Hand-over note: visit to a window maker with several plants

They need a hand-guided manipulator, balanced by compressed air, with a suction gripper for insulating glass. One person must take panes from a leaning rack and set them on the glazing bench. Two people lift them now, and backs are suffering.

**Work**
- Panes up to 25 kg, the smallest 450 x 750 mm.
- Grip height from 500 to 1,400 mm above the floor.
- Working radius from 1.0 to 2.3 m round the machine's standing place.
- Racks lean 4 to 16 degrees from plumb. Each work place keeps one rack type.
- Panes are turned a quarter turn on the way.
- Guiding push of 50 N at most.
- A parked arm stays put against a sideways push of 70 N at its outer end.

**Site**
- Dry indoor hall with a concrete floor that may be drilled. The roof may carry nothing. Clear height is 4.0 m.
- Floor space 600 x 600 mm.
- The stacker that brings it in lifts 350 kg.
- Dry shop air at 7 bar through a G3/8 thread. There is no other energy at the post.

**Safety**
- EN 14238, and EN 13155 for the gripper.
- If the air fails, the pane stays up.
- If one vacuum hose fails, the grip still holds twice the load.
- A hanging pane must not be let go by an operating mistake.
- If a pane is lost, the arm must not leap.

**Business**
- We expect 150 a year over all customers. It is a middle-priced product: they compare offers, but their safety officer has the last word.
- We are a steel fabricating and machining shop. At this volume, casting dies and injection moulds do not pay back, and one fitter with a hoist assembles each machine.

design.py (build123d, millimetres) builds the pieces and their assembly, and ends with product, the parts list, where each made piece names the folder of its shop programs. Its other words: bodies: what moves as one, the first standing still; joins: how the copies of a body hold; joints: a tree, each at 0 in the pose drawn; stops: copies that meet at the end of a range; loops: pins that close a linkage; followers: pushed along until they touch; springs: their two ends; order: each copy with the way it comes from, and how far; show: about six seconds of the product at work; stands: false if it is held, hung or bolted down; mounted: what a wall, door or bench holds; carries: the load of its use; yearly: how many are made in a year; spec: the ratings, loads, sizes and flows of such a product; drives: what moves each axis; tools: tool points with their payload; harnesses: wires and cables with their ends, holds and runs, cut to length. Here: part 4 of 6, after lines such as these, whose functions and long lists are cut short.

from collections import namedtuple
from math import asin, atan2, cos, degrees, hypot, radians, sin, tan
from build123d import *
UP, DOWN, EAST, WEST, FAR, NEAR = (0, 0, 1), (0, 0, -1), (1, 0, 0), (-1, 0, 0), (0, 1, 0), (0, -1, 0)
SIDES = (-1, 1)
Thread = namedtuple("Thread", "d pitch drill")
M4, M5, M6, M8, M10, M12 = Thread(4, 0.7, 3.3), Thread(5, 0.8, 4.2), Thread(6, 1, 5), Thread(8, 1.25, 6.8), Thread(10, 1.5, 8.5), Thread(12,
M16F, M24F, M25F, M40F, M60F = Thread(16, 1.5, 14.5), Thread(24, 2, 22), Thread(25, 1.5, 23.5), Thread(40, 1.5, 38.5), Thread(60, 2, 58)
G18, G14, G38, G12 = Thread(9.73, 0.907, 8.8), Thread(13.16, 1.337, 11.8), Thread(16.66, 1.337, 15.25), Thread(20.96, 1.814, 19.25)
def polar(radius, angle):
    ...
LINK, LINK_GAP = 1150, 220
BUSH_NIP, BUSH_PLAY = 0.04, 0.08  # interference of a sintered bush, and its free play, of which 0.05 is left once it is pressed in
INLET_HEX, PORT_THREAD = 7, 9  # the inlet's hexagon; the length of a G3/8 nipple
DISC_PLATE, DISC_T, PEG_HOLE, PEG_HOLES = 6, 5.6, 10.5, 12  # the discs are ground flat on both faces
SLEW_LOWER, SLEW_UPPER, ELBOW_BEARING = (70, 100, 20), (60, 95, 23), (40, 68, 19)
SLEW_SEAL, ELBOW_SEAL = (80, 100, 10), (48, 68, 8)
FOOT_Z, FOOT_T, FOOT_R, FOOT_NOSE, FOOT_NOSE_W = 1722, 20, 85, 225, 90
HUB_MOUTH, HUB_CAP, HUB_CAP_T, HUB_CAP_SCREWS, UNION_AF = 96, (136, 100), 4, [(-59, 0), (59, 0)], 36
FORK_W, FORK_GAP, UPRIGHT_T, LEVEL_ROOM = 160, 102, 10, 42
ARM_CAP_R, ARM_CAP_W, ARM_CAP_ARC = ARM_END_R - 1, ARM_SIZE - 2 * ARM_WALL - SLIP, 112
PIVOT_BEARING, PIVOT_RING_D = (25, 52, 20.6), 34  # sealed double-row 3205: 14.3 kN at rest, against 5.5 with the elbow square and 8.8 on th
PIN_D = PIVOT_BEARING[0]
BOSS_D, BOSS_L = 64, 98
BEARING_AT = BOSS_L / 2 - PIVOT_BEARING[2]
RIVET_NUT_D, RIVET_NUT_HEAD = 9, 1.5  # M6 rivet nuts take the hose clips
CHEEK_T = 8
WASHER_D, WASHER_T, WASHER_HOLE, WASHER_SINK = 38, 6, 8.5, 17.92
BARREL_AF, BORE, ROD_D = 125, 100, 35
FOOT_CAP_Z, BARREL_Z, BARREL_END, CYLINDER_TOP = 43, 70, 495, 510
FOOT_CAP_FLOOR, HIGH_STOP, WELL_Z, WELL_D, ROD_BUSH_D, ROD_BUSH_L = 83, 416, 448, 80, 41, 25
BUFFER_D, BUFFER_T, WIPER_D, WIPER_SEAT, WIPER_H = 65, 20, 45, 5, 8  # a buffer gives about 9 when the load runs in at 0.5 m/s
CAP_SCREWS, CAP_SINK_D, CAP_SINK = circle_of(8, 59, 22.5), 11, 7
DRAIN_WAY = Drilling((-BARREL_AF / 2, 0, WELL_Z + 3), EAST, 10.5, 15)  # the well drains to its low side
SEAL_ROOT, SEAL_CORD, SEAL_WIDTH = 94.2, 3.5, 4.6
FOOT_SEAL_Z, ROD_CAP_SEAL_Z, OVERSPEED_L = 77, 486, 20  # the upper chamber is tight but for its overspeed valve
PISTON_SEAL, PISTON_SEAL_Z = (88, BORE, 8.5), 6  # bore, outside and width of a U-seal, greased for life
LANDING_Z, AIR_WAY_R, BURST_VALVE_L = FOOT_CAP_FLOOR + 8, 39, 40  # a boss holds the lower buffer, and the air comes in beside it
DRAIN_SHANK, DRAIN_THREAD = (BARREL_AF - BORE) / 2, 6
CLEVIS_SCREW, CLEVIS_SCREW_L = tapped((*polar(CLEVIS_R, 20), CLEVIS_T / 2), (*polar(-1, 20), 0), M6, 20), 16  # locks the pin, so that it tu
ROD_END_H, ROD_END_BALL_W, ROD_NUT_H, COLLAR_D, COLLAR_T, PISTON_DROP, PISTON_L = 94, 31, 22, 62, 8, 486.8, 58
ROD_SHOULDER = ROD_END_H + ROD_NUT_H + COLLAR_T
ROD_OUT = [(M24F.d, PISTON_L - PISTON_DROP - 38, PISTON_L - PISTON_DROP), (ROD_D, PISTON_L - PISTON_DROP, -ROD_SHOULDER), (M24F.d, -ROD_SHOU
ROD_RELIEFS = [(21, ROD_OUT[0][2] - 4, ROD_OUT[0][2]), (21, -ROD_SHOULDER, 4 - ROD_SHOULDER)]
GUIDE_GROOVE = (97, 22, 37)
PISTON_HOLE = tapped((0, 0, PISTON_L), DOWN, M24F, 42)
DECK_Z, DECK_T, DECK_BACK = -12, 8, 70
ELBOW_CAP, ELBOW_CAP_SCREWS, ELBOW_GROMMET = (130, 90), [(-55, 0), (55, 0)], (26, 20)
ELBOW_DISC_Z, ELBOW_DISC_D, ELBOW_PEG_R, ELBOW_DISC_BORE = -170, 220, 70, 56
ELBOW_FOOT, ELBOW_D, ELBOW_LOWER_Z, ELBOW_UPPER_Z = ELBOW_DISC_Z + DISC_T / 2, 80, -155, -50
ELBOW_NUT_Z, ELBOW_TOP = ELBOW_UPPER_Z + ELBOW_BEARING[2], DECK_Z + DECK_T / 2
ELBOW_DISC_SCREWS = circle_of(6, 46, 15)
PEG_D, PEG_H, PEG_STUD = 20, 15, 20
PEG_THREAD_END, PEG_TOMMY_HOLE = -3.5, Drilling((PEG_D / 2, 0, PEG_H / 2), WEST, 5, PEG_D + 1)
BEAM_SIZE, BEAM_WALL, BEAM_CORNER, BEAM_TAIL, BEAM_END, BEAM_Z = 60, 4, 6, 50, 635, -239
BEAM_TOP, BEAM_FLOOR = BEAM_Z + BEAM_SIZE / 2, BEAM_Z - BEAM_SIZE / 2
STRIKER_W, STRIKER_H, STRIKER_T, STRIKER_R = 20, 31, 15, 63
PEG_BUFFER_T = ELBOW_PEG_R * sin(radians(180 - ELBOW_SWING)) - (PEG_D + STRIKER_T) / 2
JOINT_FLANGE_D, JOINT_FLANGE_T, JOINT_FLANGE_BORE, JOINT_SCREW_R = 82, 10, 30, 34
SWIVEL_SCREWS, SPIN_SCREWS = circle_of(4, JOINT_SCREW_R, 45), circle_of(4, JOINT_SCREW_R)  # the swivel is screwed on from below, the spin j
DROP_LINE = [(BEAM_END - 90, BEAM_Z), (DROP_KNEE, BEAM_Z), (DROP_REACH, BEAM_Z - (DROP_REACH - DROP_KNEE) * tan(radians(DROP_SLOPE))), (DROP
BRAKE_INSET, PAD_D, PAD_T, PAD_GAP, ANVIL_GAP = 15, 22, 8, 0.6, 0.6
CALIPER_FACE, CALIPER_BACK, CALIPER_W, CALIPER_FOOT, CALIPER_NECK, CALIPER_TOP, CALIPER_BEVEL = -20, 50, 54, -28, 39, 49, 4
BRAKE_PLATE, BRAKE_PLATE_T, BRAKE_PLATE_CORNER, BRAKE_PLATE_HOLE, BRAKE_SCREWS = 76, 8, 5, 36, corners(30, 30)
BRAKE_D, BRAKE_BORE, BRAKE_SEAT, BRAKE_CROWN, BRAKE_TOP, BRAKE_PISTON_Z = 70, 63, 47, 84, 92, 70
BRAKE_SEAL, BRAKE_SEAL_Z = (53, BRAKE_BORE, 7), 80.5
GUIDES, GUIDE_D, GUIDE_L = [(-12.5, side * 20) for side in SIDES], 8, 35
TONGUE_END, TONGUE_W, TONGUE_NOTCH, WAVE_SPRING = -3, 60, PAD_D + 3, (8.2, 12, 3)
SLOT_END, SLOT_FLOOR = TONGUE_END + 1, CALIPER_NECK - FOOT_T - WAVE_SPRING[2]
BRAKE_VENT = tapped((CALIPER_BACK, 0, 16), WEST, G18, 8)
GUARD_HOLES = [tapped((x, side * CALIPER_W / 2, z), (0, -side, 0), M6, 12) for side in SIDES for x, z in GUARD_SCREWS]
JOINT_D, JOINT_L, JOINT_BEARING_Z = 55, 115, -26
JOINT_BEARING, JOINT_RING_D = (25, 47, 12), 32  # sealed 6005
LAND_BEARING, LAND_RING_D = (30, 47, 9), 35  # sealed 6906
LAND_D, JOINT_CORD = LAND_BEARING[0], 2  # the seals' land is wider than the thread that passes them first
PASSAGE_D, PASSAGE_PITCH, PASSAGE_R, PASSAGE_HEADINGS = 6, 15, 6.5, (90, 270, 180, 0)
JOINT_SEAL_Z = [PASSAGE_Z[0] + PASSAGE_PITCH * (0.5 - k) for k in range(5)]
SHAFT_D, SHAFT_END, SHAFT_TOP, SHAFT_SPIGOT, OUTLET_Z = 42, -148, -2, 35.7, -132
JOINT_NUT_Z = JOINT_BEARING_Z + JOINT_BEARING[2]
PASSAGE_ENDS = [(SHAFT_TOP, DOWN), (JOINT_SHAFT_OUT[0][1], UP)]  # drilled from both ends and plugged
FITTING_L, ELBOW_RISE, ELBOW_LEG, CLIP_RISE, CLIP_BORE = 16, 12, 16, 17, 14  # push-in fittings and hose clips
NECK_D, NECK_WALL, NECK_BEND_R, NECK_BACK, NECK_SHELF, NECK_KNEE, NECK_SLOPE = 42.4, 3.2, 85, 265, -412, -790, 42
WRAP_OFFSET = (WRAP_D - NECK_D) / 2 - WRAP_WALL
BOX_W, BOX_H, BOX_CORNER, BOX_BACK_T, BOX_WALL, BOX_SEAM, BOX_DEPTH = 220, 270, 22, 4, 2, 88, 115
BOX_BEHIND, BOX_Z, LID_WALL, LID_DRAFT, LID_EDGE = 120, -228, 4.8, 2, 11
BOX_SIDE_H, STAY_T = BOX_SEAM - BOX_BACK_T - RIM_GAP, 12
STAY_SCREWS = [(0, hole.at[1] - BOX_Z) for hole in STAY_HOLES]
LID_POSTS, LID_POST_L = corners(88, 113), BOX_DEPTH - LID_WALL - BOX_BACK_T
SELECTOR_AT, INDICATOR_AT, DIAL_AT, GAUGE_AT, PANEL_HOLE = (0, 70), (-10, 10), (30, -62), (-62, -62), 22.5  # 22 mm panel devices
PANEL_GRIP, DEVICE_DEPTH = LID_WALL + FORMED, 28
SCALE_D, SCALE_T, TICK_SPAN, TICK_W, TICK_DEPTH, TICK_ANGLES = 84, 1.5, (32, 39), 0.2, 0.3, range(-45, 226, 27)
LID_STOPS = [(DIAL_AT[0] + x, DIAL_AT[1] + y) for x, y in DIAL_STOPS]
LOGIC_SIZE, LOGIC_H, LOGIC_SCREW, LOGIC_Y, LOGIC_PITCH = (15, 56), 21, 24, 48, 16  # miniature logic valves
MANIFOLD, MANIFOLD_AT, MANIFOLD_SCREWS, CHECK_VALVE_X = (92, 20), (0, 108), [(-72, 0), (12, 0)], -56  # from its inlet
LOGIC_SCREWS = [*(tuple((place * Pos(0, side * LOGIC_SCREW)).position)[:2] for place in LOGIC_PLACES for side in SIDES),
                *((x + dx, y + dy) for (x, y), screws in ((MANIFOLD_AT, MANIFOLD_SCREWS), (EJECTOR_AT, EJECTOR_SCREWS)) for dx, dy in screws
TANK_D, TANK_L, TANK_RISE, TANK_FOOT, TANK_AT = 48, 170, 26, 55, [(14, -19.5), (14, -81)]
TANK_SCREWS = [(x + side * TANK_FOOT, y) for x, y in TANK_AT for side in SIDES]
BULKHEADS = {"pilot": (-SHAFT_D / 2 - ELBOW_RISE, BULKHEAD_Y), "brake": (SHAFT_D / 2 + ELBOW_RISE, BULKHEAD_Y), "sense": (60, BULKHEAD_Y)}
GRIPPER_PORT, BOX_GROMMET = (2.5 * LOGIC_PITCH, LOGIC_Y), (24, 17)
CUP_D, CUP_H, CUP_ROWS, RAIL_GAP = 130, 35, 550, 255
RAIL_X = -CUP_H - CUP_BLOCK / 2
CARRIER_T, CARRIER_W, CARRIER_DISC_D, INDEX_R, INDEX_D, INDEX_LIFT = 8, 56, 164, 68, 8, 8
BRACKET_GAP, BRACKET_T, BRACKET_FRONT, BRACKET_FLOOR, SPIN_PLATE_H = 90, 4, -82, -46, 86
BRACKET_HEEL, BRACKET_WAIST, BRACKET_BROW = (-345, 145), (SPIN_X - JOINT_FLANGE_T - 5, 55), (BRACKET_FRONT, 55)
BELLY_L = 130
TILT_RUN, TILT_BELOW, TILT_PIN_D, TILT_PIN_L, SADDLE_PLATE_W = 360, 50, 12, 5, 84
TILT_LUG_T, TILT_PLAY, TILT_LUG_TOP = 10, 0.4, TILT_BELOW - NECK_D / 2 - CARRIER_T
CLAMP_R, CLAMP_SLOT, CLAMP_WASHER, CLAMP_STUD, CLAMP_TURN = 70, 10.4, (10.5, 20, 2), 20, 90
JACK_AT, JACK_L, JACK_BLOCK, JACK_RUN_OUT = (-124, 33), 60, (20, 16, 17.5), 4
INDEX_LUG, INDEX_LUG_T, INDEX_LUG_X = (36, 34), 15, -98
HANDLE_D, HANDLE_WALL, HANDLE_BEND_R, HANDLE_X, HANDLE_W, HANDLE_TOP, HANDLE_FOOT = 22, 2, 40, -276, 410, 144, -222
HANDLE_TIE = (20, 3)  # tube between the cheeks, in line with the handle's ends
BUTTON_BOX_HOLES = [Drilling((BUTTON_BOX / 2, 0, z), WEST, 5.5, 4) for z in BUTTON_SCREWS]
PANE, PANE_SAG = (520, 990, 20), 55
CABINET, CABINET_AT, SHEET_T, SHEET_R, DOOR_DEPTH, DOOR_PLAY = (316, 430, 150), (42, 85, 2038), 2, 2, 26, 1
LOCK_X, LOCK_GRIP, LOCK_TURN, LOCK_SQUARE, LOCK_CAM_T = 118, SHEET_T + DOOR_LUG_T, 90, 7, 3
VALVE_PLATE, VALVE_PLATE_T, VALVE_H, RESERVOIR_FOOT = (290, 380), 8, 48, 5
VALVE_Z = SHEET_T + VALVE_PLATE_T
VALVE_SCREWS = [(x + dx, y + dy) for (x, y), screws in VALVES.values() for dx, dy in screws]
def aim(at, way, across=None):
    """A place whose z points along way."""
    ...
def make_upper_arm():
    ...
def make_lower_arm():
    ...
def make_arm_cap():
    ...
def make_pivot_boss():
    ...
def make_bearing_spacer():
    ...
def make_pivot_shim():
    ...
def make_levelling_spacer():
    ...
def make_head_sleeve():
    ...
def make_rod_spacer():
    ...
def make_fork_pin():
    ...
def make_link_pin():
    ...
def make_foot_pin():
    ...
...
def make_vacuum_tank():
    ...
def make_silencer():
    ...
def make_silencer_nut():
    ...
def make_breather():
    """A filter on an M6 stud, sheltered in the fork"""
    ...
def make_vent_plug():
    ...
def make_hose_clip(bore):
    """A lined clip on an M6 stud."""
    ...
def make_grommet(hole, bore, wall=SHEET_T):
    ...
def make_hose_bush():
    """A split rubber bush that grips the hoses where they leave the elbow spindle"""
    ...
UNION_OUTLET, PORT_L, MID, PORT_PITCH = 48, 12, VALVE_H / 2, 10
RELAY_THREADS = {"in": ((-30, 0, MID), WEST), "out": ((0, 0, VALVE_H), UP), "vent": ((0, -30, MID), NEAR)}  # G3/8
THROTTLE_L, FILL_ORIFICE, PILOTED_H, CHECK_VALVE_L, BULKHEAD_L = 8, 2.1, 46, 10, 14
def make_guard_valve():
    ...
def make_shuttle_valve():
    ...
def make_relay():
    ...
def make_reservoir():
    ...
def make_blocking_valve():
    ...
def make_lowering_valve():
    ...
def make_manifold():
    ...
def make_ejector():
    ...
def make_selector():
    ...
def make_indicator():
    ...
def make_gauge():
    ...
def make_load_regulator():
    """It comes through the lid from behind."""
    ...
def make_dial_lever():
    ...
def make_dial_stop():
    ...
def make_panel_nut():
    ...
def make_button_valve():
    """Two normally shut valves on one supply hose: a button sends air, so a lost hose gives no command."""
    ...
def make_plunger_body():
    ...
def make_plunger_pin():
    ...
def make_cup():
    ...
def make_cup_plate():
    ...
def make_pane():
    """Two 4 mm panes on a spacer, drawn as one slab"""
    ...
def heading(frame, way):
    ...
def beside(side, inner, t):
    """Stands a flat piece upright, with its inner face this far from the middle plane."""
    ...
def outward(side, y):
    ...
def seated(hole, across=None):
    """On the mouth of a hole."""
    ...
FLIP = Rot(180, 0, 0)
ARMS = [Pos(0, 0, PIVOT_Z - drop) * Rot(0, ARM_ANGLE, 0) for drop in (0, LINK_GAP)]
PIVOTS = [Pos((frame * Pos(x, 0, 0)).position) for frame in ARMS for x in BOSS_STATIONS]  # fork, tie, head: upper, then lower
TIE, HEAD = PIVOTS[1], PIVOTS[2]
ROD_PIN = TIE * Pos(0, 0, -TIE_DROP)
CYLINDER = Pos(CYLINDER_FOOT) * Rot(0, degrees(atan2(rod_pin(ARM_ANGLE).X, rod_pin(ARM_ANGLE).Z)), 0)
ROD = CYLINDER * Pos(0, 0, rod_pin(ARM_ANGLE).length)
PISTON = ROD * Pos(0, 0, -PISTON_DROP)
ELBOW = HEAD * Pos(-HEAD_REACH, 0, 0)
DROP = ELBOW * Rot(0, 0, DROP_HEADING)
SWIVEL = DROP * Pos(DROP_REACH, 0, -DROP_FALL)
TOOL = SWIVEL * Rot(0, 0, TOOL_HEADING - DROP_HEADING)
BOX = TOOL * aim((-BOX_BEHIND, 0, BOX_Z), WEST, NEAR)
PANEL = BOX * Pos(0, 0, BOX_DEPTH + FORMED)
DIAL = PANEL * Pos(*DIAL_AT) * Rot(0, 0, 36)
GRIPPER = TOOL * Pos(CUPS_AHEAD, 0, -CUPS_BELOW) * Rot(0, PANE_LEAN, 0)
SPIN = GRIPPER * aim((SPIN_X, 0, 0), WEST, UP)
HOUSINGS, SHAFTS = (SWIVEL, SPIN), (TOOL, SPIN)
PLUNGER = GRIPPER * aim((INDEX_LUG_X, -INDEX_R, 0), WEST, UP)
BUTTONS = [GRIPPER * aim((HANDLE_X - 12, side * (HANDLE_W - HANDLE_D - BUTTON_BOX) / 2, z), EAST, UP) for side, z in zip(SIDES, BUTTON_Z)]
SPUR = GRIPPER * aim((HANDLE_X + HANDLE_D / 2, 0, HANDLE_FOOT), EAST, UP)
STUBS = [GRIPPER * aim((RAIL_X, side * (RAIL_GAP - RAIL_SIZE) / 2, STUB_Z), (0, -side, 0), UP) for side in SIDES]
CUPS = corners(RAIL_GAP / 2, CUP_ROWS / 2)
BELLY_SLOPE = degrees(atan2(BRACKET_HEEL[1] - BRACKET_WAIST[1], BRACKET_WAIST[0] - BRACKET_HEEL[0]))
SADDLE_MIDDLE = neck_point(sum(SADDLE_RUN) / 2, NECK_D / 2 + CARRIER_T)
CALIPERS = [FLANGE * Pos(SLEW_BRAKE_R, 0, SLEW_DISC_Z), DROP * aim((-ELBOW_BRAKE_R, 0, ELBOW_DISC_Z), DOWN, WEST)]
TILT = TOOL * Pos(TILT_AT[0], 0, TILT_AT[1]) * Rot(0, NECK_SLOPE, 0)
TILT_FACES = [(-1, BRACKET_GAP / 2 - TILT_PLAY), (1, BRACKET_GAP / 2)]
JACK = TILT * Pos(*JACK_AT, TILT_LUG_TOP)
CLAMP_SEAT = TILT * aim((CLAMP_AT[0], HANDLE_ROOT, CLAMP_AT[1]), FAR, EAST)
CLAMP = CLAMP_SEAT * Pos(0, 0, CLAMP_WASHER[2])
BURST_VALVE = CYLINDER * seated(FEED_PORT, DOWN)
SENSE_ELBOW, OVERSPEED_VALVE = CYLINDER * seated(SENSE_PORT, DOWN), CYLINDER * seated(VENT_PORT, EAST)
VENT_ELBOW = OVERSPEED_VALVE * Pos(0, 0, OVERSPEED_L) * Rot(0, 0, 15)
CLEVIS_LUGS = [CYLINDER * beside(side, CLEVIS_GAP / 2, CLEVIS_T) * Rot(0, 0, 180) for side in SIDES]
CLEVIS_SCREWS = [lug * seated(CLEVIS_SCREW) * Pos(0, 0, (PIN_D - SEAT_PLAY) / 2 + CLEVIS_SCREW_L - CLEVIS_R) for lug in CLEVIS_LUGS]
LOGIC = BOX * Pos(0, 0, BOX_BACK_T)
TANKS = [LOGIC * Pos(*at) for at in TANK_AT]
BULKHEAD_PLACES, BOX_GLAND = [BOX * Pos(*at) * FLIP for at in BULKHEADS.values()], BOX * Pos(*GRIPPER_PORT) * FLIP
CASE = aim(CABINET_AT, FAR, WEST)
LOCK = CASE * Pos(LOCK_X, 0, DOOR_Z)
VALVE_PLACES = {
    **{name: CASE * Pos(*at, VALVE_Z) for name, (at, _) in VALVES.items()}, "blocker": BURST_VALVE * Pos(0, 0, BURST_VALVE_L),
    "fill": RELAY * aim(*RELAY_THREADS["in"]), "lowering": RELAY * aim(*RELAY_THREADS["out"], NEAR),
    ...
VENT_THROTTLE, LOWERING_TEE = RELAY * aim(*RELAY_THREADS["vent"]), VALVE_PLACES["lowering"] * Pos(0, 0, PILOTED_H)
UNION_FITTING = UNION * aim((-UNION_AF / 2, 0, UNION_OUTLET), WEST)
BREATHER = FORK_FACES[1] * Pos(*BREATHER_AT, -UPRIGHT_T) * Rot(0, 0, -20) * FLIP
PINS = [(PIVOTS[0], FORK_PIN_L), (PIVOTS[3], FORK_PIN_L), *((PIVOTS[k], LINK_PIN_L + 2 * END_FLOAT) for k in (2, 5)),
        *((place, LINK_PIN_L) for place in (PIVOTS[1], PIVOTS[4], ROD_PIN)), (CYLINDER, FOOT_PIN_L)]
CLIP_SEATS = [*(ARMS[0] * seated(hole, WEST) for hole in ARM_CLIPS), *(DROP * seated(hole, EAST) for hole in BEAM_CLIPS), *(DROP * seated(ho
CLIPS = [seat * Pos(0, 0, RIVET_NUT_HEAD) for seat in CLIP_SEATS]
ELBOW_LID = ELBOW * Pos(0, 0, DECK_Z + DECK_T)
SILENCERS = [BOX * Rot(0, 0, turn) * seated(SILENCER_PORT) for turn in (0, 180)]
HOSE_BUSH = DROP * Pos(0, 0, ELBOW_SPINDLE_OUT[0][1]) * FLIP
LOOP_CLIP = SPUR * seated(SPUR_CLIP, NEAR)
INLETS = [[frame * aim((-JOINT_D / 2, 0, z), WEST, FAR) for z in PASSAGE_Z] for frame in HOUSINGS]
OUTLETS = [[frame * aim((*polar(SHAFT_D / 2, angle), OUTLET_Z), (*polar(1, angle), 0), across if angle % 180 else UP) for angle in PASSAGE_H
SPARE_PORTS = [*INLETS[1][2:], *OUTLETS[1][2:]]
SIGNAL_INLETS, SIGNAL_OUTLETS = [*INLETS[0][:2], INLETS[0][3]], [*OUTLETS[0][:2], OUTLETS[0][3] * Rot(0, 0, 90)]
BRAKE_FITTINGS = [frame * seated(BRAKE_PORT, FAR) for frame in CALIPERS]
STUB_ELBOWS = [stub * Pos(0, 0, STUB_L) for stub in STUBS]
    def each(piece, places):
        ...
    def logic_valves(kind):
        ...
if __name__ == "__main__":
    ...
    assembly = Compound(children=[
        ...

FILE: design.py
        VALVE_PLACES["shuttle"] * make_shuttle_valve(),  # Shuttle valve-1
        VALVE_PLACES["relay"] * make_relay(),  # Relay valve-1
        VALVE_PLACES["fill"] * make_fill_throttle(),  # Fill throttle-1
        VENT_THROTTLE * make_vent_throttle(),  # Vent throttle-1
        VALVE_PLACES["lowering"] * make_lowering_valve(),  # Lowering valve-1
        VALVE_PLACES["guard"] * make_guard_valve(),  # Guard valve-1
        VALVE_PLACES["reservoir"] * make_reservoir(),  # Reservoir-1
        *each(make_cap_screw(5, 55), [CASE * Pos(x, y, VALVE_Z + VALVE_H) for x, y in VALVE_SCREWS[:-2]]),  # Valve screw
        *each(make_cap_screw(5, 12), [CASE * Pos(x, y, VALVE_Z + RESERVOIR_FOOT) for x, y in VALVE_SCREWS[-2:]]),  # Reservoir screw

        ARMS[0] * make_upper_arm(),  # Upper arm-1
        ARMS[1] * make_lower_arm(),  # Lower arm-1
        *each(make_arm_cap(), [frame * aim((x, 0, 0), FAR, way) * Rot(0, 0, -ARM_CAP_ARC / 2) for frame in ARMS for x, way in ((0, EAST), (-LINK, WEST))]),  # Arm cap
        *each(make_pivot_boss(), [place * outward(1, 0) for place in PIVOTS]),  # Pivot boss
        *each(make_inner_ring(PIVOT_BEARING, PIVOT_RING_D), [place * outward(side, BEARING_AT) for place in PIVOTS for side in SIDES]),  # Pivot inner ring
        *each(make_outer_ring(PIVOT_BEARING, PIVOT_RING_D), [place * outward(side, BEARING_AT) for place in PIVOTS for side in SIDES]),  # Pivot outer ring
        *each(make_bearing_spacer(), [place * outward(1, 0) for place in PIVOTS]),  # Bearing spacer
        *each(make_pivot_shim(), [PIVOTS[k] * outward(side, BOSS_L / 2) for k in (1, 4) for side in SIDES]),  # Pivot shim
        *each(make_levelling_spacer(), [PIVOTS[k] * outward(side, BOSS_L / 2) for k in (0, 3) for side in SIDES]),  # Levelling spacer
        *each(make_head_sleeve(), [PIVOTS[k] * outward(side, BOSS_L / 2) for k in (2, 5) for side in SIDES]),  # Head sleeve
        *each(make_fork_pin(), [place * outward(1, 0) for place, _ in PINS[:2]]),  # Fork pin
        *each(make_link_pin(), [place * outward(1, 0) for place, _ in PINS[2:7]]),  # Link pin
        CYLINDER * outward(1, 0) * make_foot_pin(),  # Foot pin-1
        *each(make_pin_washer(), [place * outward(side, grip / 2) for place, grip in PINS for side in SIDES]),  # Pin washer
        *each(make_sunk_screw(8, WASHER_SINK, 20), [place * outward(side, grip / 2 + WASHER_T) for place, grip in PINS for side in SIDES]),  # Pin screw
        *each(make_tie_plate(), [TIE * beside(side, FORK_GAP / 2, CHEEK_T) for side in SIDES]),  # Tie plate
        *each(make_rod_spacer(), [ROD_PIN * outward(side, ROD_END_BALL_W / 2) for side in SIDES]),  # Rod spacer
        ROD_PIN * outward(1, -ROD_END_BALL_W / 2) * make_ring(PIN_D, 40, ROD_END_BALL_W),  # Rod end ball-1

        CYLINDER * make_barrel(),  # Barrel-1
        CYLINDER * make_foot_cap(),  # Foot cap-1
        *each(make_clevis_lug(), CLEVIS_LUGS),  # Clevis lug
        *each(make_set_screw(6, CLEVIS_SCREW_L), CLEVIS_SCREWS),  # Clevis screw
        CYLINDER * make_rod_cap(),  # Rod cap-1
        CYLINDER * Pos(0, 0, HIGH_STOP) * make_ring(ROD_D + BUSH_PLAY, ROD_BUSH_D + BUSH_NIP, ROD_BUSH_L),  # Rod bush-1
        CYLINDER * Pos(0, 0, WELL_Z - WIPER_SEAT) * make_rod_wiper(),  # Rod wiper-1
        CYLINDER * seated(DRAIN_WAY) * make_drain_nipple(),  # Drain nipple-1
        OVERSPEED_VALVE * make_flow_fuse(G18, OVERSPEED_L, 6, 5),  # Overspeed valve-1
        VENT_ELBOW * make_elbow_fitting(8),  # Vent elbow-1
        BREATHER * make_breather(),  # Breather-1
        *each(make_o_ring(94, SEAL_CORD), [CYLINDER * Pos(0, 0, z) for z in (FOOT_SEAL_Z, ROD_CAP_SEAL_Z)]),  # Cylinder O-ring
        PISTON * Pos(0, 0, PISTON_SEAL_Z) * make_u_seal(*PISTON_SEAL),  # Piston seal-1
        *each(make_ring(ROD_D + 1, BUFFER_D, BUFFER_T), [CYLINDER * Pos(0, 0, FOOT_CAP_FLOOR), PISTON * Pos(0, 0, PISTON_L)]),  # End buffer
        *each(make_cap_screw(6, 35), [CYLINDER * Pos(x, y, FOOT_CAP_Z + CAP_SINK) * FLIP for x, y in CAP_SCREWS]),  # Foot cap screw
        *each(make_cap_screw(6, 20), [CYLINDER * Pos(x, y, CYLINDER_TOP - CAP_SINK) for x, y in CAP_SCREWS]),  # Rod cap screw
        BURST_VALVE * make_flow_fuse(G38, BURST_VALVE_L, PORT_THREAD, 8),  # Burst valve-1
        VALVE_PLACES["blocker"] * make_blocking_valve(),  # Blocking valve-1
        SENSE_ELBOW * make_elbow_fitting(4),  # Sense elbow-1
        PISTON * make_piston(),  # Piston-1
        PISTON * Pos(0, 0, GUIDE_GROOVE[1] + 0.1) * make_ring(GUIDE_GROOVE[0], BORE - 0.06, 14.8),  # Guide band-1
        ROD * make_piston_rod(),  # Piston rod-1
        ROD * Pos(0, 0, -ROD_SHOULDER) * make_rod_collar(),  # Rod collar-1
        ROD * Pos(0, 0, -ROD_END_H - ROD_NUT_H) * make_nut(24),  # Rod nut-1
        ROD * make_rod_end(),  # Rod end-1

        *each(make_head_cheek(), [HEAD * beside(side, FORK_GAP / 2, CHEEK_T) for side in SIDES]),  # Head cheek
        HEAD * make_head_web(),  # Head web-1
        ELBOW * Pos(0, 0, DECK_Z) * make_head_deck(),  # Head deck-1
        ELBOW * make_elbow_housing(),  # Elbow housing-1
        ELBOW_LID * make_elbow_cap(),  # Elbow cap-1
        *each(make_button_screw(5, 10), [ELBOW_LID * Pos(x, y, SHEET_T) for x, y in ELBOW_CAP_SCREWS]),  # Elbow cap screw
        ELBOW_LID * Pos(0, 0, SHEET_T) * make_grommet(*ELBOW_GROMMET),  # Elbow grommet-1
        ELBOW * Pos(0, 0, ELBOW_FOOT - DISC_T) * make_elbow_disc(),  # Elbow disc-1
        *each(make_cap_screw(5, 16), [ELBOW * Pos(x, y, ELBOW_FOOT - DISC_T) * FLIP for x, y in ELBOW_DISC_SCREWS]),  # Elbow disc screw
        ELBOW * Pos(-ELBOW_PEG_R, 0, ELBOW_FOOT - DISC_T) * FLIP * make_stop_peg(),  # Stop peg-1
        ELBOW * Pos(-ELBOW_PEG_R, 0, ELBOW_FOOT) * make_peg_nut(),  # Peg nut-1
        ELBOW * Pos(0, 0, ELBOW_FOOT + 1) * make_lip_seal(*ELBOW_SEAL),  # Elbow seal-1
        *each(make_taper_cone(*ELBOW_BEARING), [ELBOW * Pos(0, 0, ELBOW_LOWER_Z), ELBOW * Pos(0, 0, ELBOW_NUT_Z) * FLIP]),  # Elbow cone
        *each(make_taper_cup(*ELBOW_BEARING), [ELBOW * Pos(0, 0, ELBOW_LOWER_Z), ELBOW * Pos(0, 0, ELBOW_NUT_Z) * FLIP]),  # Elbow race
        DROP * Pos(0, 0, ELBOW_NUT_Z) * make_lock_nut(40),  # Elbow nut-1
        DROP * make_elbow_spindle(),  # Elbow spindle-1
        DROP * make_drop_beam(),  # Drop beam-1
        DROP * aim((-BEAM_TAIL, 0, BEAM_Z), WEST, UP) * make_beam_cap(),  # Beam cap-1
        DROP * aim((BEAM_END, 0, BEAM_Z), EAST, UP) * make_beam_collar(),  # Beam collar-1
        DROP * Pos(0, 0, BEAM_TOP) * make_brake_lug(),  # Brake lug-1
        DROP * Pos(-STRIKER_R, 0, BEAM_TOP + FOOT_T + PEG_H - STRIKER_H / 2) * beside(1, -STRIKER_T / 2, STRIKER_T) * make_striker(),  # Striker-1
        *each(make_peg_buffer(), [DROP * Pos(-STRIKER_R, 0, BEAM_TOP + FOOT_T + PEG_H / 2) * beside(side, STRIKER_T / 2, PEG_BUFFER_T) for side in SIDES]),  # Peg buffer
        DROP * make_drop_tube(),  # Drop tube-1
        DROP * aim((DROP_LINE[0][0], 0, BEAM_Z), WEST, UP) * make_tube_heel(),  # Tube heel-1
        SWIVEL * make_swivel_flange(),  # Swivel flange-1
        *each(make_rivet_nut(), CLIP_SEATS),  # Rivet nut
        *each(make_hose_clip(CLIP_BORE), CLIPS),  # Hose clip
        HOSE_BUSH * make_hose_bush(),  # Hose bush-1

        *each(make_caliper(), CALIPERS),  # Caliper
        *each(make_brake_barrel(), CALIPERS),  # Brake barrel
        *each(make_brake_plate(), [frame * Pos(0, 0, BRAKE_TOP) for frame in CALIPERS]),  # Brake plate
        *each(make_brake_piston(), CALIPERS),  # Brake piston
        *each(make_brake_spring(), [frame * Pos(0, 0, BRAKE_SEAT) for frame in CALIPERS]),  # Brake spring
        *each(make_u_seal(*BRAKE_SEAL), [frame * Pos(0, 0, BRAKE_SEAL_Z) * FLIP for frame in CALIPERS]),  # Brake seal
        *each(make_brake_pad(), [frame * Pos(0, 0, z) for frame in CALIPERS for z in (-DISC_T / 2 - ANVIL_GAP - PAD_T, DISC_T / 2 + PAD_GAP)]),  # Brake pad
        *each(make_set_screw(12, 25), [frame * Pos(0, 0, -DISC_T / 2 - ANVIL_GAP - PAD_T - 25) * FLIP for frame in CALIPERS]),  # Pad adjuster
        *each(make_nut(12, thin=True), [frame * Pos(0, 0, CALIPER_FOOT) * FLIP for frame in CALIPERS]),  # Adjuster nut
        *each(make_cap_screw(6, 60), [frame * Pos(x, y, BRAKE_TOP + BRAKE_PLATE_T) for frame in CALIPERS for x, y in BRAKE_SCREWS]),  # Brake tie screw
        *each(make_shoulder_screw(GUIDE_D, GUIDE_L, M6), [frame * Pos(x, y, SLOT_FLOOR) for frame in CALIPERS for x, y in GUIDES]),  # Guide screw
        *each(make_ring(*WAVE_SPRING), [frame * Pos(x, y, SLOT_FLOOR) for frame in CALIPERS for x, y in GUIDES]),  # Wave spring
        *each(make_caliper_guard(), [frame * beside(side, CALIPER_W / 2, SHEET_T) for frame in CALIPERS for side in SIDES]),  # Caliper guard

        *each(make_cap_screw(6, 12), [frame * seated(hole) * Pos(0, 0, SHEET_T) for frame in CALIPERS for hole in GUARD_HOLES]),  # Caliper screw
        CALIPERS[0] * seated(BRAKE_VENT) * make_vent_plug(),  # Vent plug-1
        *each(make_elbow_fitting(4, (EAST, WEST)), [BRAKE_FITTINGS[1], LOWERING_TEE]),  # Brake tee

        *each(make_joint_housing(), HOUSINGS),  # Joint housing
        *each(make_joint_shaft(), SHAFTS),  # Joint shaft
        *each(make_inner_ring(JOINT_BEARING, JOINT_RING_D), [frame * Pos(0, 0, JOINT_BEARING_Z) for frame in HOUSINGS]),  # Joint inner ring
        *each(make_outer_ring(JOINT_BEARING, JOINT_RING_D), [frame * Pos(0, 0, JOINT_BEARING_Z) for frame in HOUSINGS]),  # Joint outer ring
        *each(make_inner_ring(LAND_BEARING, LAND_RING_D), [frame * Pos(0, 0, -JOINT_L) for frame in HOUSINGS]),  # Land inner ring
        *each(make_outer_ring(LAND_BEARING, LAND_RING_D), [frame * Pos(0, 0, -JOINT_L) for frame in HOUSINGS]),  # Land outer ring
        *each(make_o_ring(LAND_D, JOINT_CORD), [frame * Pos(0, 0, z) for frame in HOUSINGS for z in JOINT_SEAL_Z]),  # Joint O-ring
        *each(make_lock_nut(25), [frame * Pos(0, 0, JOINT_NUT_Z) for frame in SHAFTS]),  # Joint nut
        *each(make_passage_plug(), [frame * aim((*polar(PASSAGE_R, angle), end), way) for frame in SHAFTS for end, way in PASSAGE_ENDS for angle in PASSAGE_HEADINGS]),  # Passage plug
        *each(make_cap_screw(6, 20), [*(SWIVEL * Pos(x, y, -JOINT_FLANGE_T) * FLIP for x, y in SWIVEL_SCREWS), *(SPIN * Pos(x, y, JOINT_FLANGE_T) for x, y in SPIN_SCREWS)]),  # Joint screw
        *each(make_set_screw(G18.d, 5), [place * Pos(0, 0, -0.6) for place in SPARE_PORTS]),  # Port plug
        *each(make_fitting(G18, 4), SIGNAL_INLETS),  # Signal fitting
        *each(make_fitting(G18, 8), [INLETS[0][2], OUTLETS[0][2], UNION_FITTING]),  # Supply fitting
        *each(make_fitting(G18, 6), INLETS[1][:2]),  # Vacuum fitting
        *each(make_elbow_fitting(4), [BRAKE_FITTINGS[0], *SIGNAL_OUTLETS]),  # Signal elbow
        *each(make_elbow_fitting(6), [*OUTLETS[1][:2], *STUB_ELBOWS]),  # Vacuum elbow

        TOOL * make_gooseneck(),  # Gooseneck-1
        TOOL * Pos(0, -WRAP_OFFSET, 0) * make_neck_wrap(),  # Neck wrap-1
        TOOL * beside(1, -STAY_T / 2, STAY_T) * make_box_stay(),  # Box stay-1
        BOX * make_box_back(),  # Box back-1
        *each(make_box_side(), [BOX, BOX * Rot(0, 0, 180)]),  # Box side
        *each(make_cap_screw(6, 16), [BOX * Pos(x, y, BOX_BACK_T) for x, y in STAY_SCREWS]),  # Stay screw
        *each(make_lid_post(), [BOX * Pos(x, y, BOX_BACK_T) for x, y in LID_POSTS]),  # Lid post
        BOX * Pos(0, 0, BOX_SEAM) * make_box_lid(),  # Box lid-1
        *each(make_button_screw(5, 12), [PANEL * Pos(*at) for at in LID_POSTS]),  # Lid screw
        *each(make_button_screw(5, 12), [BOX * Pos(*at) * FLIP for at in LID_POSTS + TANK_SCREWS]),  # Back screw
        *each(make_silencer(), [SILENCERS[0], CALIPERS[1] * seated(BRAKE_VENT)]),  # Silencer
        SILENCERS[1] * make_whistle(),  # Whistle-1
        *each(make_silencer_nut(), [place * Pos(0, 0, -BOX_WALL) * FLIP for place in SILENCERS]),  # Silencer nut
        *logic_valves("And valve"),  # And valve
        *logic_valves("Or valve"),  # Or valve
        *logic_valves("Timer valve"),  # Timer valve
        *logic_valves("Threshold valve"),  # Threshold valve
        *logic_valves("Vacuum switch"),  # Vacuum switch
        *logic_valves("Inhibit valve"),  # Inhibit valve
        *logic_valves("Two-hand valve"),  # Two-hand valve
        *logic_valves("Memory valve"),  # Memory valve
        VALVE_PLACES["supply"] * make_manifold(),  # Supply manifold-1
        *each(make_bulkhead(), BULKHEAD_PLACES),  # Bulkhead union
        *each(make_silencer_nut(), [LOGIC * Pos(*at) for at in BULKHEADS.values()]),  # Bulkhead nut
        BOX_GLAND * make_grommet(*BOX_GROMMET, BOX_BACK_T),  # Box grommet-1
        VALVE_PLACES["check"] * make_check_valve(),  # Brake check valve-1
        *each(make_vacuum_tank(), TANKS),  # Vacuum tank
        VALVE_PLACES["ejector"] * make_ejector(),  # Ejector-1
        *each(make_cap_screw(4, 25), [LOGIC * Pos(x, y, LOGIC_H) for x, y in LOGIC_SCREWS]),  # Logic screw
        VALVE_PLACES["selector"] * make_selector(),  # Brake selector-1
        VALVE_PLACES["indicator"] * make_indicator(),  # Grip indicator-1
        VALVE_PLACES["gauge"] * make_gauge(),  # Vacuum gauge-1
        DIAL * make_load_regulator(),  # Load regulator-1
        PANEL * Pos(*DIAL_AT) * make_dial_scale(),  # Dial scale-1
        DIAL * make_dial_lever(),  # Dial lever-1
        *each(make_dial_stop(), [PANEL * Pos(*at, SCALE_T) for at in LID_STOPS]),  # Dial stop
        *each(make_nut(4), [PANEL * Pos(*at, -PANEL_GRIP) * FLIP for at in LID_STOPS]),  # Dial stop nut
        DIAL * aim((15, 0, 20), EAST) * make_set_screw(6, 12),  # Lever screw-1
        *each(make_panel_nut(), [*(PANEL * Pos(*at, -PANEL_GRIP) * FLIP for at in (SELECTOR_AT, INDICATOR_AT, GAUGE_AT)), DIAL * Pos(0, 0, SCALE_T), LOCK * Pos(0, 0, -SHEET_T) * FLIP]),  # Panel nut

        GRIPPER * beside(-1, BRACKET_GAP / 2, BRACKET_T) * make_bracket_cheek(),  # Bracket cheek-1
        GRIPPER * beside(1, BRACKET_GAP / 2, BRACKET_T) * make_clamp_cheek(),  # Clamp cheek-1
        *each(make_tilt_lug(), [TILT * beside(side, face - TILT_LUG_T, TILT_LUG_T) for side, face in TILT_FACES]),  # Tilt lug
        *each(make_shoulder_screw(TILT_PIN_D, TILT_PIN_L, M10), [TILT * outward(side, face) for side, face in TILT_FACES]),  # Tilt screw
        CLAMP_SEAT * make_ring(*CLAMP_WASHER),  # Clamp washer-1
        CLAMP * make_clamp_lever(),  # Clamp lever-1
        JACK * Pos(0, 0, CARRIER_T) * make_jack_block(),  # Jack block-1
        JACK * Pos(0, 0, JACK_L) * make_bolt(JACK_L, 8),  # Jack screw-1
        TOOL * Pos(SADDLE_MIDDLE[0], 0, SADDLE_MIDDLE[1]) * Rot(0, NECK_SLOPE, 0) * make_bracket_saddle(),  # Bracket saddle-1
        GRIPPER * Pos(BRACKET_HEEL[0], 0, BRACKET_HEEL[1]) * Rot(0, BELLY_SLOPE, 0) * Pos(BELLY_L / 2 + 6, 0, 2) * make_bracket_belly(),  # Bracket belly-1
        SPIN * make_spin_plate(),  # Spin plate-1
        GRIPPER * aim((INDEX_LUG_X, -INDEX_R, 0), EAST, UP) * make_index_lug(),  # Index lug-1
        PLUNGER * make_plunger_body(),  # Plunger body-1
        PLUNGER * make_plunger_pin(),  # Plunger pin-1
        GRIPPER * Pos(HANDLE_X, 0, 0) * Rot(0, 0, 90) * make_handle(),  # Handle-1
        TILT * Pos(JACK_AT[0], 0, TILT_LUG_TOP - HANDLE_TIE[0] / 2) * outward(1, -BRACKET_GAP / 2) * make_handle_tie(),  # Handle tie-1
        *each(make_button_box(), BUTTONS),  # Button box
        *each(make_button_valve(), BUTTONS),  # Button valve
        *each(make_button_screw(5, 12), [place * seated(hole) for place in BUTTONS for hole in BUTTON_BOX_HOLES]),  # Button screw
        SPUR * make_hose_spur(),  # Hose spur-1
        LOOP_CLIP * make_hose_clip(CLIP_BORE + 2),  # Loop clip-1
        SPIN * Pos(0, 0, SHAFT_END - CARRIER_T) * make_carrier(),  # Carrier-1
        *each(make_cup_rail(), [GRIPPER * Pos(RAIL_X, side * RAIL_GAP / 2, 0) * Rot(0, 0, 90 + 90 * side) for side in SIDES]),  # Cup rail
        *each(make_cup_block(), [GRIPPER * aim((RAIL_X, y, z), (0, 0, z), EAST) for y, z in CUPS]),  # Cup block
        *each(make_vacuum_stub(), STUBS),  # Vacuum stub
        *each(make_cup(), [GRIPPER * aim((0, y, z), WEST) for y, z in CUPS]),  # Suction cup
        *each(make_cup_plate(), [GRIPPER * aim((0, y, z), WEST) for y, z in CUPS]),  # Cup plate
        GRIPPER * aim((0, 0, -PANE_SAG), EAST, FAR) * make_pane(),  # Pane-1
    ])


# ================================================================ product
S235, S355, DC01, C45, FREE_CUTTING = "mild steel S235", "structural steel S355", "steel DC01", "steel C45", "free-cutting steel 11SMnPb30"
ALLOY = "aluminium 6061-T6"
BLUE, YELLOW, RED, ZINC = "#22348f paint", "#e6d419 paint", "#c4161c paint", "zinc steel"


def thread(size, start, end, male=True):
    """A thread between two heights on the z axis, or between two points."""
    start, end = ([0, 0, p] if isinstance(p, (int, float)) else list(p) for p in (start, end))
    return {"male": male, "d": size.d, "pitch": size.pitch, "from": start, "to": end}


def made(material, finish, *names, **more):
    return {name: {"folder": name.lower().replace(" ", "_"), "material": material, "finish": finish, **more} for name in names}


def unit(name, material, finish, grams, *threads, **more):
    return {"bought": name, "material": material, "finish": finish, "grams": grams, **({"threads": list(threads)} if threads else {}), **more}


def fitting(name, size, grams, length=None):
    return unit(name, "brass CW617N", "nickel", grams, thread(size, 0, -(length or 0.6 * size.d)))


def some(name, *numbers):
    return [f"{name}-{k}" for k in numbers]


def span(name, first, last):
    return some(name, *range(first, last + 1))


def ones(*names):
    return [f"{name}-1" for name in names]


def pair(name, k):
    """The near and the far copy at the k-th place."""
    return some(name, 2 * k - 1, 2 * k)


def joined(how, host, *guests):
    return [[guest, host, how] for guest in guests]


def put(copies, way=None, travel=0, frame=Location(), **more):
    step = {"put": [copies] if isinstance(copies, str) else copies, **more}
    return {**step, "from": heading(frame, way), "travel": travel} if way else step


def from_both_sides(copies, travel):
    return [put(copies[::2], NEAR, travel), put(copies[1::2], FAR, travel)]


def each_into(name, places, first=1):
    return [put(f"{name}-{k}", UP, 25, place) for k, place in enumerate(places, first)]


def group(name, *steps):
    return {"group": name, "steps": list(steps)}


M22F = Thread(22, 1, 21)
PIECES = {
    **made(S235, BLUE, "Base plate", "Gusset", "Column flange", "Inlet boss", "Column hatch"),
    **made(S355, BLUE, "Column"),
    **made(S235, YELLOW, "Pedestal flange", "Fork plate", "Hub cap", "Levelling block", "Cover post", "Cylinder post", "Cabinet saddle", "Arm cap", "Tie plate", "Clevis lug",
           "Union stay", "Door lug", "Elbow cap", "Beam cap", "Brake lug", "Swivel flange"),
    **made(S355, YELLOW, "Pedestal", "Foot plate", "Hub tube", "Lower seat", "Upper seat", "Upright", "Upper arm", "Lower arm", "Pivot boss", "Foot cap", "Elbow housing", "Elbow spindle",
           "Head cheek", "Head web", "Head deck", "Drop beam", "Beam collar", "Tube heel", "Striker", "Drop tube"),
    **made(DC01, YELLOW, "Cabinet", "Cabinet door"),
    **made("ABS", "#e6d419 plastic", "Fork cover"),
    **made("aluminium 6063-T6", YELLOW, "Barrel"),
    **made(ALLOY, YELLOW, "Rod cap"),
    **made(ALLOY, "aluminium", "Piston", threads=[thread(M24F, PISTON_L, PISTON_L - PISTON_HOLE.thread_depth, False)]),
    **made("hardened shaft steel", "steel", "Piston rod", threads=[thread(M24F, ROD_OUT[0][1], ROD_RELIEFS[0][1]), thread(M24F, ROD_RELIEFS[1][2], ROD_OUT[2][2])]),
    **made(C45, "steel", "Slew spindle"),
    **made("alloy steel 42CrMo4", "steel", "Fork pin", "Link pin", "Foot pin"),
    **made(S355, ZINC, "Slew disc", "Elbow disc"),
    **made(S235, ZINC, "Levelling bar", "Rod collar", "Caliper guard"),
    **made(C45, ZINC, "Bearing spacer", "Levelling spacer", "Head sleeve", "Rod spacer"),
    **made("alloy steel 42CrMo4", ZINC, "Pivot shim"),
    **made("alloy steel 42CrMo4", ZINC, "Stop peg", threads=[thread(M10, -PEG_STUD, PEG_THREAD_END)]),
    **made(FREE_CUTTING, ZINC, "Pin washer"),
    **made(ALLOY, "aluminium", "Valve plate", "Caliper", "Brake barrel", "Brake plate", "Joint housing", "Dial scale"),
    **made("brass C360", "brass", "Brake piston"),
    **made("spring steel", "steel", "Brake spring"),
    **made("alloy steel 42CrMo4", RED, "Joint shaft"),
    **made(S355, RED, "Gooseneck", "Handle", "Handle tie"),
    **made(S235, RED, "Box stay", "Bracket cheek", "Clamp cheek", "Tilt lug", "Jack block", "Bracket saddle", "Bracket belly", "Spin plate", "Index lug", "Box back", "Button box", "Hose spur",
           "Carrier", "Cup rail", "Cup block", "Vacuum stub"),
    **made(DC01, RED, "Box side"),
    **made("ABS", "#c4161c plastic", "Box lid"),
    **made(ALLOY, "aluminium", "Lid post"),
    **{name: {"bought": standard, "finish": ZINC} for standard, names in {
        "ROD M16x45": ["Anchor"], "ISO7089 M16": ["Anchor washer"], "ISO4032 M16": ["Anchor nut"], "ISO4017 M12x20": ["Spindle screw"], "ISO4017 M12x55": ["Flange bolt"],
        "ISO7089 M12": ["Flange washer"], "ISO4032 M12": ["Flange nut"], "ISO4017 M12x35": ["Levelling screw"], "ISO4035 M12": ["Levelling nut", "Adjuster nut"],
        "ISO7040 M10": ["Peg nut"], "ISO7089 M10": ["Clamp washer"], "ISO7380 M5x10": ["Door screw", "Cam screw", "Elbow cap screw"], "CLINCH M5": ["Clinch nut"],
        "ISO4762 M4x25": ["Logic screw"], "ISO4762 M5x12": ["Reservoir screw"], "ISO4762 M5x16": ["Elbow disc screw"], "ISO4762 M5x55": ["Valve screw"], "ISO4032 M4": ["Dial stop nut"],
        "ISO4762 M6x12": ["Hub cap screw", "Tail screw", "Caliper screw"], "ISO4762 M6x16": ["Slew disc screw", "Stay screw"], "ISO4762 M6x20": ["Rod cap screw", "Joint screw"],
        "ISO4762 M6x35": ["Foot cap screw"], "ISO4762 M6x60": ["Brake tie screw"], "ISO4762 M8x20": ["Cabinet screw", "Fork screw"], "ISO10642 M6x12": ["Glide screw"], "ISO10642 M8x20": ["Pin screw"],
        "ISO7380 M4x6": ["Hatch screw"], "ISO7380 M5x12": ["Cover screw", "Lid screw", "Back screw", "Button screw"], "ISO4026 M12x25": ["Pad adjuster"], "ISO4026 M6x12": ["Lever screw"],
        "ISO4026 M6x16": ["Clevis screw"], "ISO2338 8x16": ["Fork dowel"], "ISO4017 M8x60": ["Jack screw"]}.items() for name in names},
    "Cylinder O-ring": {"bought": "ORING 94x3.5"},
    "Joint O-ring": {"bought": "ORING 30x2"},
    "Piston seal": unit("low-friction pneumatic lip seal 100 x 88 x 8.5 NBR", "rubber NBR", "black rubber", 14),
    "Brake seal": unit("low-friction pneumatic lip seal 63 x 53 x 7 NBR", "rubber NBR", "black rubber", 6),
    "Rod wiper": unit("rod wiper 35 x 45 x 5/8 NBR in a steel case", "rubber NBR", "black rubber", 6),
    "End buffer": unit("cellular polyurethane buffer 65 x 36 x 20", "polyurethane foam", "#d9c58a plastic", 25),
    "Peg buffer": unit("polyurethane buffer block 20 x 15 x 17.5, 90 Shore A", "polyurethane rubber", "black rubber", 6),
    "Glide pad": unit("nylon glide 42 x 5 for a countersunk M6 screw", "nylon PA6", "white plastic", 7),
    "Guide screw": unit("shoulder screw 8 x 35, M6", "steel", "blackened steel", 20, thread(M6, 0, -SHOULDER_THREAD)),
    "Tilt screw": unit("low-head shoulder screw 12 x 5, M10", "steel", ZINC, 18, thread(M10, 0, -SHOULDER_THREAD)),
    "Wave spring": unit("crest-to-crest wave spring 12 x 8.2, 5 free, 20 N at 3", "spring steel", "steel", 0.5),
    "Clamp lever": unit("adjustable clamping lever M10 x 20", "steel", "black paint", 130, thread(M10, 0, -CLAMP_STUD)),
    **{name: unit("cabinet hinge 72, one leaf to screw and one to weld", "steel", YELLOW, grams) for name, grams in (("Hinge leaf", 62), ("Hinge knuckle", 30))},
    **{name: unit("quarter-turn cabinet lock M22 with wing knob and cam", "steel", "chrome", grams, *threads) for name, grams, threads in (
        ("Lock body", 38, [thread(M22F, 0, 0.1 - LOCK_GRIP)]), ("Lock wing", 50, [thread(M5, 0.2 - LOCK_GRIP - LOCK_CAM_T, 0, False)]))},
    "Lock cam": unit("flat cam 32 for a quarter-turn lock", "steel", ZINC, 15),
    **{f"Pivot {ring} ring": unit("sealed double-row ball bearing 3205-2RS C3", "steel", "steel", grams) for ring, grams in (("inner", 95), ("outer", 85))},
    **{f"Joint {ring} ring": unit("sealed ball bearing 6005-2RS", "steel", "steel", grams) for ring, grams in (("inner", 42), ("outer", 38))},
    **{f"Land {ring} ring": unit("sealed ball bearing 6906-2RS", "steel", "steel", grams) for ring, grams in (("inner", 24), ("outer", 26))},
    "Lower slew cone": unit("taper roller bearing 32914", "steel", "steel", 320),
    "Lower slew race": unit("taper roller bearing 32914", "steel", "steel", 170),
    "Upper slew cone": unit("taper roller bearing 32012", "steel", "steel", 380),
    "Upper slew race": unit("taper roller bearing 32012", "steel", "steel", 210),
    "Elbow cone": unit("taper roller bearing 32008", "steel", "steel", 180),
    "Elbow race": unit("taper roller bearing 32008", "steel", "steel", 95),
    "Slew seal": unit("lip seal 80 x 100 x 10 NBR", "rubber NBR", "black rubber", 42),
    "Elbow seal": unit("lip seal 48 x 68 x 8 NBR", "rubber NBR", "black rubber", 20),
    "Slew nut": unit("self-locking bearing nut GUK with nylon ring, M60 x 2", "steel", "blackened steel", 210, thread(M60F, 0, LOCK_NUTS[60][1], False)),
    "Elbow nut": unit("self-locking bearing nut GUK with nylon ring, M40 x 1.5", "steel", "blackened steel", 100, thread(M40F, 0, LOCK_NUTS[40][1], False)),
    "Joint nut": unit("self-locking bearing nut GUK with nylon ring, M25 x 1.5", "steel", "blackened steel", 35, thread(M25F, 0, LOCK_NUTS[25][1], False)),
    "Rivet nut": unit("blind rivet nut M6, flat head", "steel", ZINC, 4, thread(M6, RIVET_NUT_HEAD, -14, False)),
    "Rod nut": unit("hexagon nut ISO 8673 M24 x 2", "steel", ZINC, 110, thread(M24F, 0, ROD_NUT_H, False)),
    "Rod end": unit("rod end bearing K 25, M24 x 2", "steel", ZINC, 560, thread(M24F, -ROD_END_H, 44 - ROD_END_H, False)),
    "Rod end ball": unit("rod end bearing K 25, M24 x 2", "steel", "steel", 190),
    "Post bush": unit("sintered bronze bush 25 x 32 x 25", "sintered bronze", "bronze", 52),
    "Rod bush": unit("sintered bronze bush 35 x 41 x 25", "sintered bronze", "bronze", 60),
    "Guide band": unit("split piston guide band 100 x 97 x 15", "PTFE", "brown plastic", 20, flexible=True),
    "Brake pad": unit("moulded friction pad 22 x 8, friction 0.4 on steel", "phenolic brake lining", "dark grey plastic", 7),
    "Union rotor": unit("rotary union G1/2, one passage, 10 bar", "steel", "steel", 110, thread(G12, 0, -12)),
    "Union housing": unit("rotary union G1/2, one passage, 10 bar", ALLOY, "aluminium", 150, thread(G18, (-UNION_AF / 2, 0, UNION_OUTLET), (8 - UNION_AF / 2, 0, UNION_OUTLET), False)),
    # Fittings and plugs in round faces have the taper thread R of their size, and seal on it with a coating; it is drawn parallel
    "Air inlet": unit("double nipple G3/8 with push-in port 8", "brass CW617N", "nickel", 55, thread(G38, 0, -8), thread(G38, INLET_HEX, INLET_HEX + PORT_THREAD)),
    "Shut-off valve": unit("lockable 3/2 sleeve valve G3/8, venting, with coupling plug", ALLOY, "aluminium", 90, thread(G38, 0, PORT_THREAD + 1, False)),
    "Spindle fitting": fitting("push-in fitting G1/2 for hose 8", G12, 40),
    "Supply fitting": fitting("push-in fitting G1/8 for hose 8", G18, 12),
    "Vacuum fitting": fitting("push-in fitting G1/8 for hose 6", G18, 11),
    **{name: fitting("push-in fitting G1/8 for hose 4", G18, 10) for name in ("Signal fitting", "Drain fitting")},
    "Signal elbow": fitting("push-in swivel elbow G1/8 for hose 4", G18, 14, 5.5),
    "Vacuum elbow": {**fitting("push-in swivel elbow G1/8 for hose 6", G18, 18, 5.5), "finish": "brass"},
    "Brake tee": fitting("push-in swivel tee G1/8 for hose 4", G18, 18, 5.5),
    "Vent elbow": fitting("push-in swivel elbow G1/8 for hose 8", G18, 20, 5.5),
    "Sense elbow": fitting("push-in swivel elbow G1/8 for hose 4, with a 0.8 orifice", G18, 14, 5.5),
    "Drain nipple": unit("long nipple G1/8 with a captive sealing ring", "brass CW617N", "nickel", 11, thread(G18, -DRAIN_SHANK, -DRAIN_SHANK - DRAIN_THREAD)),
    "Brake check valve": fitting("screw-in check valve G1/8 for hose 4, soft seat", G18, 18, 8),
    "Whistle": fitting("air whistle G1/8 for hose 4, 95 dB", G18, 35, PORT_L),
    "Passage plug": unit("ground steel sealing plug 6 x 6", "steel", "steel", 1),
    "Port plug": fitting("socket plug G1/8", G18, 3, 5),
    "Silencer": {**fitting("exhaust silencer G1/8", G18, 25, 5.5), "finish": "brass"},
    **{name: unit("lock nut G1/8", "brass CW617N", "nickel", 3, thread(G18, 0, 3.5, False)) for name in ("Silencer nut", "Drain nut", "Bulkhead nut")},
    "Bulkhead union": fitting("push-in bulkhead union G1/8 for hose 4", G18, 14, BULKHEAD_L),
    "Vent plug": unit("flush sintered breather filter G1/8", "sintered bronze", "bronze", 3, thread(G18, 0, -6)),
    "Breather": unit("breather filter for hose 8 on an M6 stud", ALLOY, "black plastic", 30, thread(M6, 0, -8)),
    "Hose clip": unit("lined hose clip 14 on an M6 stud", "steel", ZINC, 14, thread(M6, 0, -6)),
    "Loop clip": unit("lined hose clip 16 on an M6 stud", "steel", ZINC, 15, thread(M6, 0, -6)),
    **{name: unit(f"grommet {size}", "rubber EPDM", "black rubber", 3) for name, size in (("Grommet", "20 x 14"), ("Feed grommet", "20 x 8"), ("Signal grommet", "20 x 4"), ("Elbow grommet", "26 x 20"),
                                                                                        ("Box grommet", "24 x 17"))},
    "Cabinet clip": unit("self-adhesive hose clip 13", "nylon PA6", "black plastic", 3),
    "Hose bush": unit("split rubber grommet 24 x 13", "rubber EPDM", "black rubber", 5),
    "Neck wrap": unit("soft spiral wrap band", "TPE", "#80869a plastic", 380, flexible=True),  # wound tight round tube and hoses, drawn as a round sleeve
    "Filter regulator": unit("filter regulator G1/2 with gauge and automatic drain, 0 to 10 bar, 50 um", ALLOY, "grey paint", 520),
    "Distributor": unit("distributor with G3/8 check valve and 8 bar safety valve", ALLOY, "aluminium", 330),
    "Precision regulator": unit("precision regulator 0 to 6 bar", ALLOY, "grey paint", 260),
    "Shuttle valve": unit("shuttle valve for hose 4", ALLOY, "black plastic", 45),
    "Relay valve": unit("piloted precision relay G3/8, 1:1", ALLOY, "grey paint", 500, *(thread(G38, at, Vector(at) - Vector(way) * (PORT_THREAD + 1), False) for at, way in RELAY_THREADS.values())),
    "Fill throttle": fitting("push-in fitting G3/8 for hose 8, with a 2.1 orifice", G38, 28, PORT_THREAD),
    "Vent throttle": fitting("exhaust throttle G3/8 with silencer and lock nut, set to 350 l/min at 6 bar", G38, 60, PORT_THREAD),
    "Lowering valve": unit("piloted 2/2 slow-down valve G3/8, opened by its spring, with a 1.3 bypass", ALLOY, "black plastic", 100, thread(G38, 0, -PORT_THREAD),
                           thread(G18, PILOTED_H, PILOTED_H - 8, False)),
    "Guard valve": unit("3/2 differential pressure valve for hose 4, opens at 0.3 bar", ALLOY, "grey paint", 140),
    "Reservoir": unit("air reservoir 2 l, 16 bar, with automatic drain", "stainless steel 304", "stainless steel", 1680),
    "Blocking valve": unit("piloted 2/2 blocking valve G3/8, shut tight by its spring, with a push button that bleeds through 0.7", ALLOY, "black plastic", 110, thread(G38, 0, -PORT_THREAD)),
    "Burst valve": unit("hose burst valve G3/8, shuts at 500 l/min", ALLOY, "aluminium", 55, thread(G38, 0, -PORT_THREAD), thread(G38, BURST_VALVE_L, BURST_VALVE_L - PORT_THREAD - 1, False)),
    "Overspeed valve": unit("excess flow valve G1/8, shuts at 38 l/min down to a 0.6 leak, self-resetting", ALLOY, "aluminium", 15, thread(G18, 0, -6), thread(G18, OVERSPEED_L, OVERSPEED_L - 7, False)),
    **{name: unit(f"miniature {kind}, push-in ports for hose 4", ALLOY, "black plastic", 50) for name, kind in (
        ("And valve", "AND valve"), ("Or valve", "OR valve"), ("Timer valve", "on-delay valve, set to 0.5 s, twin outlet"),
        ("Threshold valve", "adjustable 3/2 diaphragm valve, open while its pilot is under the setting, 0.02 bar repeatability"),
        ("Vacuum switch", "3/2 vacuum-operated valve, opens at -0.7 bar, twin outlet"), ("Inhibit valve", "NOT valve, twin outlet"),
        ("Two-hand valve", "two-hand control valve, twin outlet"), ("Memory valve", "bistable 3/2 valve, 200 l/min"))},
    "Supply manifold": unit("manifold for hose 8, with four outlets for hose 4 and one G1/8", ALLOY, "aluminium", 90, thread(G18, (CHECK_VALVE_X, 0, LOGIC_H), (CHECK_VALVE_X, 0, LOGIC_H - 10), False)),
    "Ejector": unit("two-station air-saving vacuum ejector -0.85 bar, set to draw again at -0.75 bar, each station with filter, check valve and blow-off", "acetal (POM)", "grey plastic", 140),
    "Vacuum tank": unit("vacuum tank 0.25 l with two ports for hose 6 and two for hose 4", ALLOY, "aluminium", 130, *(thread(M5, (side * TANK_FOOT, 0, 0), (side * TANK_FOOT, 0, 10), False) for side in SIDES)),
    "Brake selector": unit("3/2 selector valve with detent, 22 mm", ALLOY, "chrome", 110, thread(M22F, 0, -LID_WALL - 8)),
    "Grip indicator": unit("pneumatic indicator, 22 mm", ALLOY, "chrome", 45, thread(M22F, 0, -LID_WALL - 8)),
    "Vacuum gauge": unit("duplex panel vacuum gauge 40 with two needles, -1 to 0 bar", "stainless steel 304", "stainless steel", 70, thread(M22F, 0, -LID_WALL - 8)),
    "Load regulator": unit("panel precision regulator with friction lever, 1.55 bar over 270 degrees from a zero preset of 4 to 5 bar", ALLOY, "black plastic", 220, thread(M22F, -LID_WALL, 9)),
    "Dial lever": unit("panel precision regulator with friction lever, 1.55 bar over 270 degrees from a zero preset of 4 to 5 bar", ALLOY, RED, 40, thread(M6, (15, 0, 20), (4, 0, 20), False)),
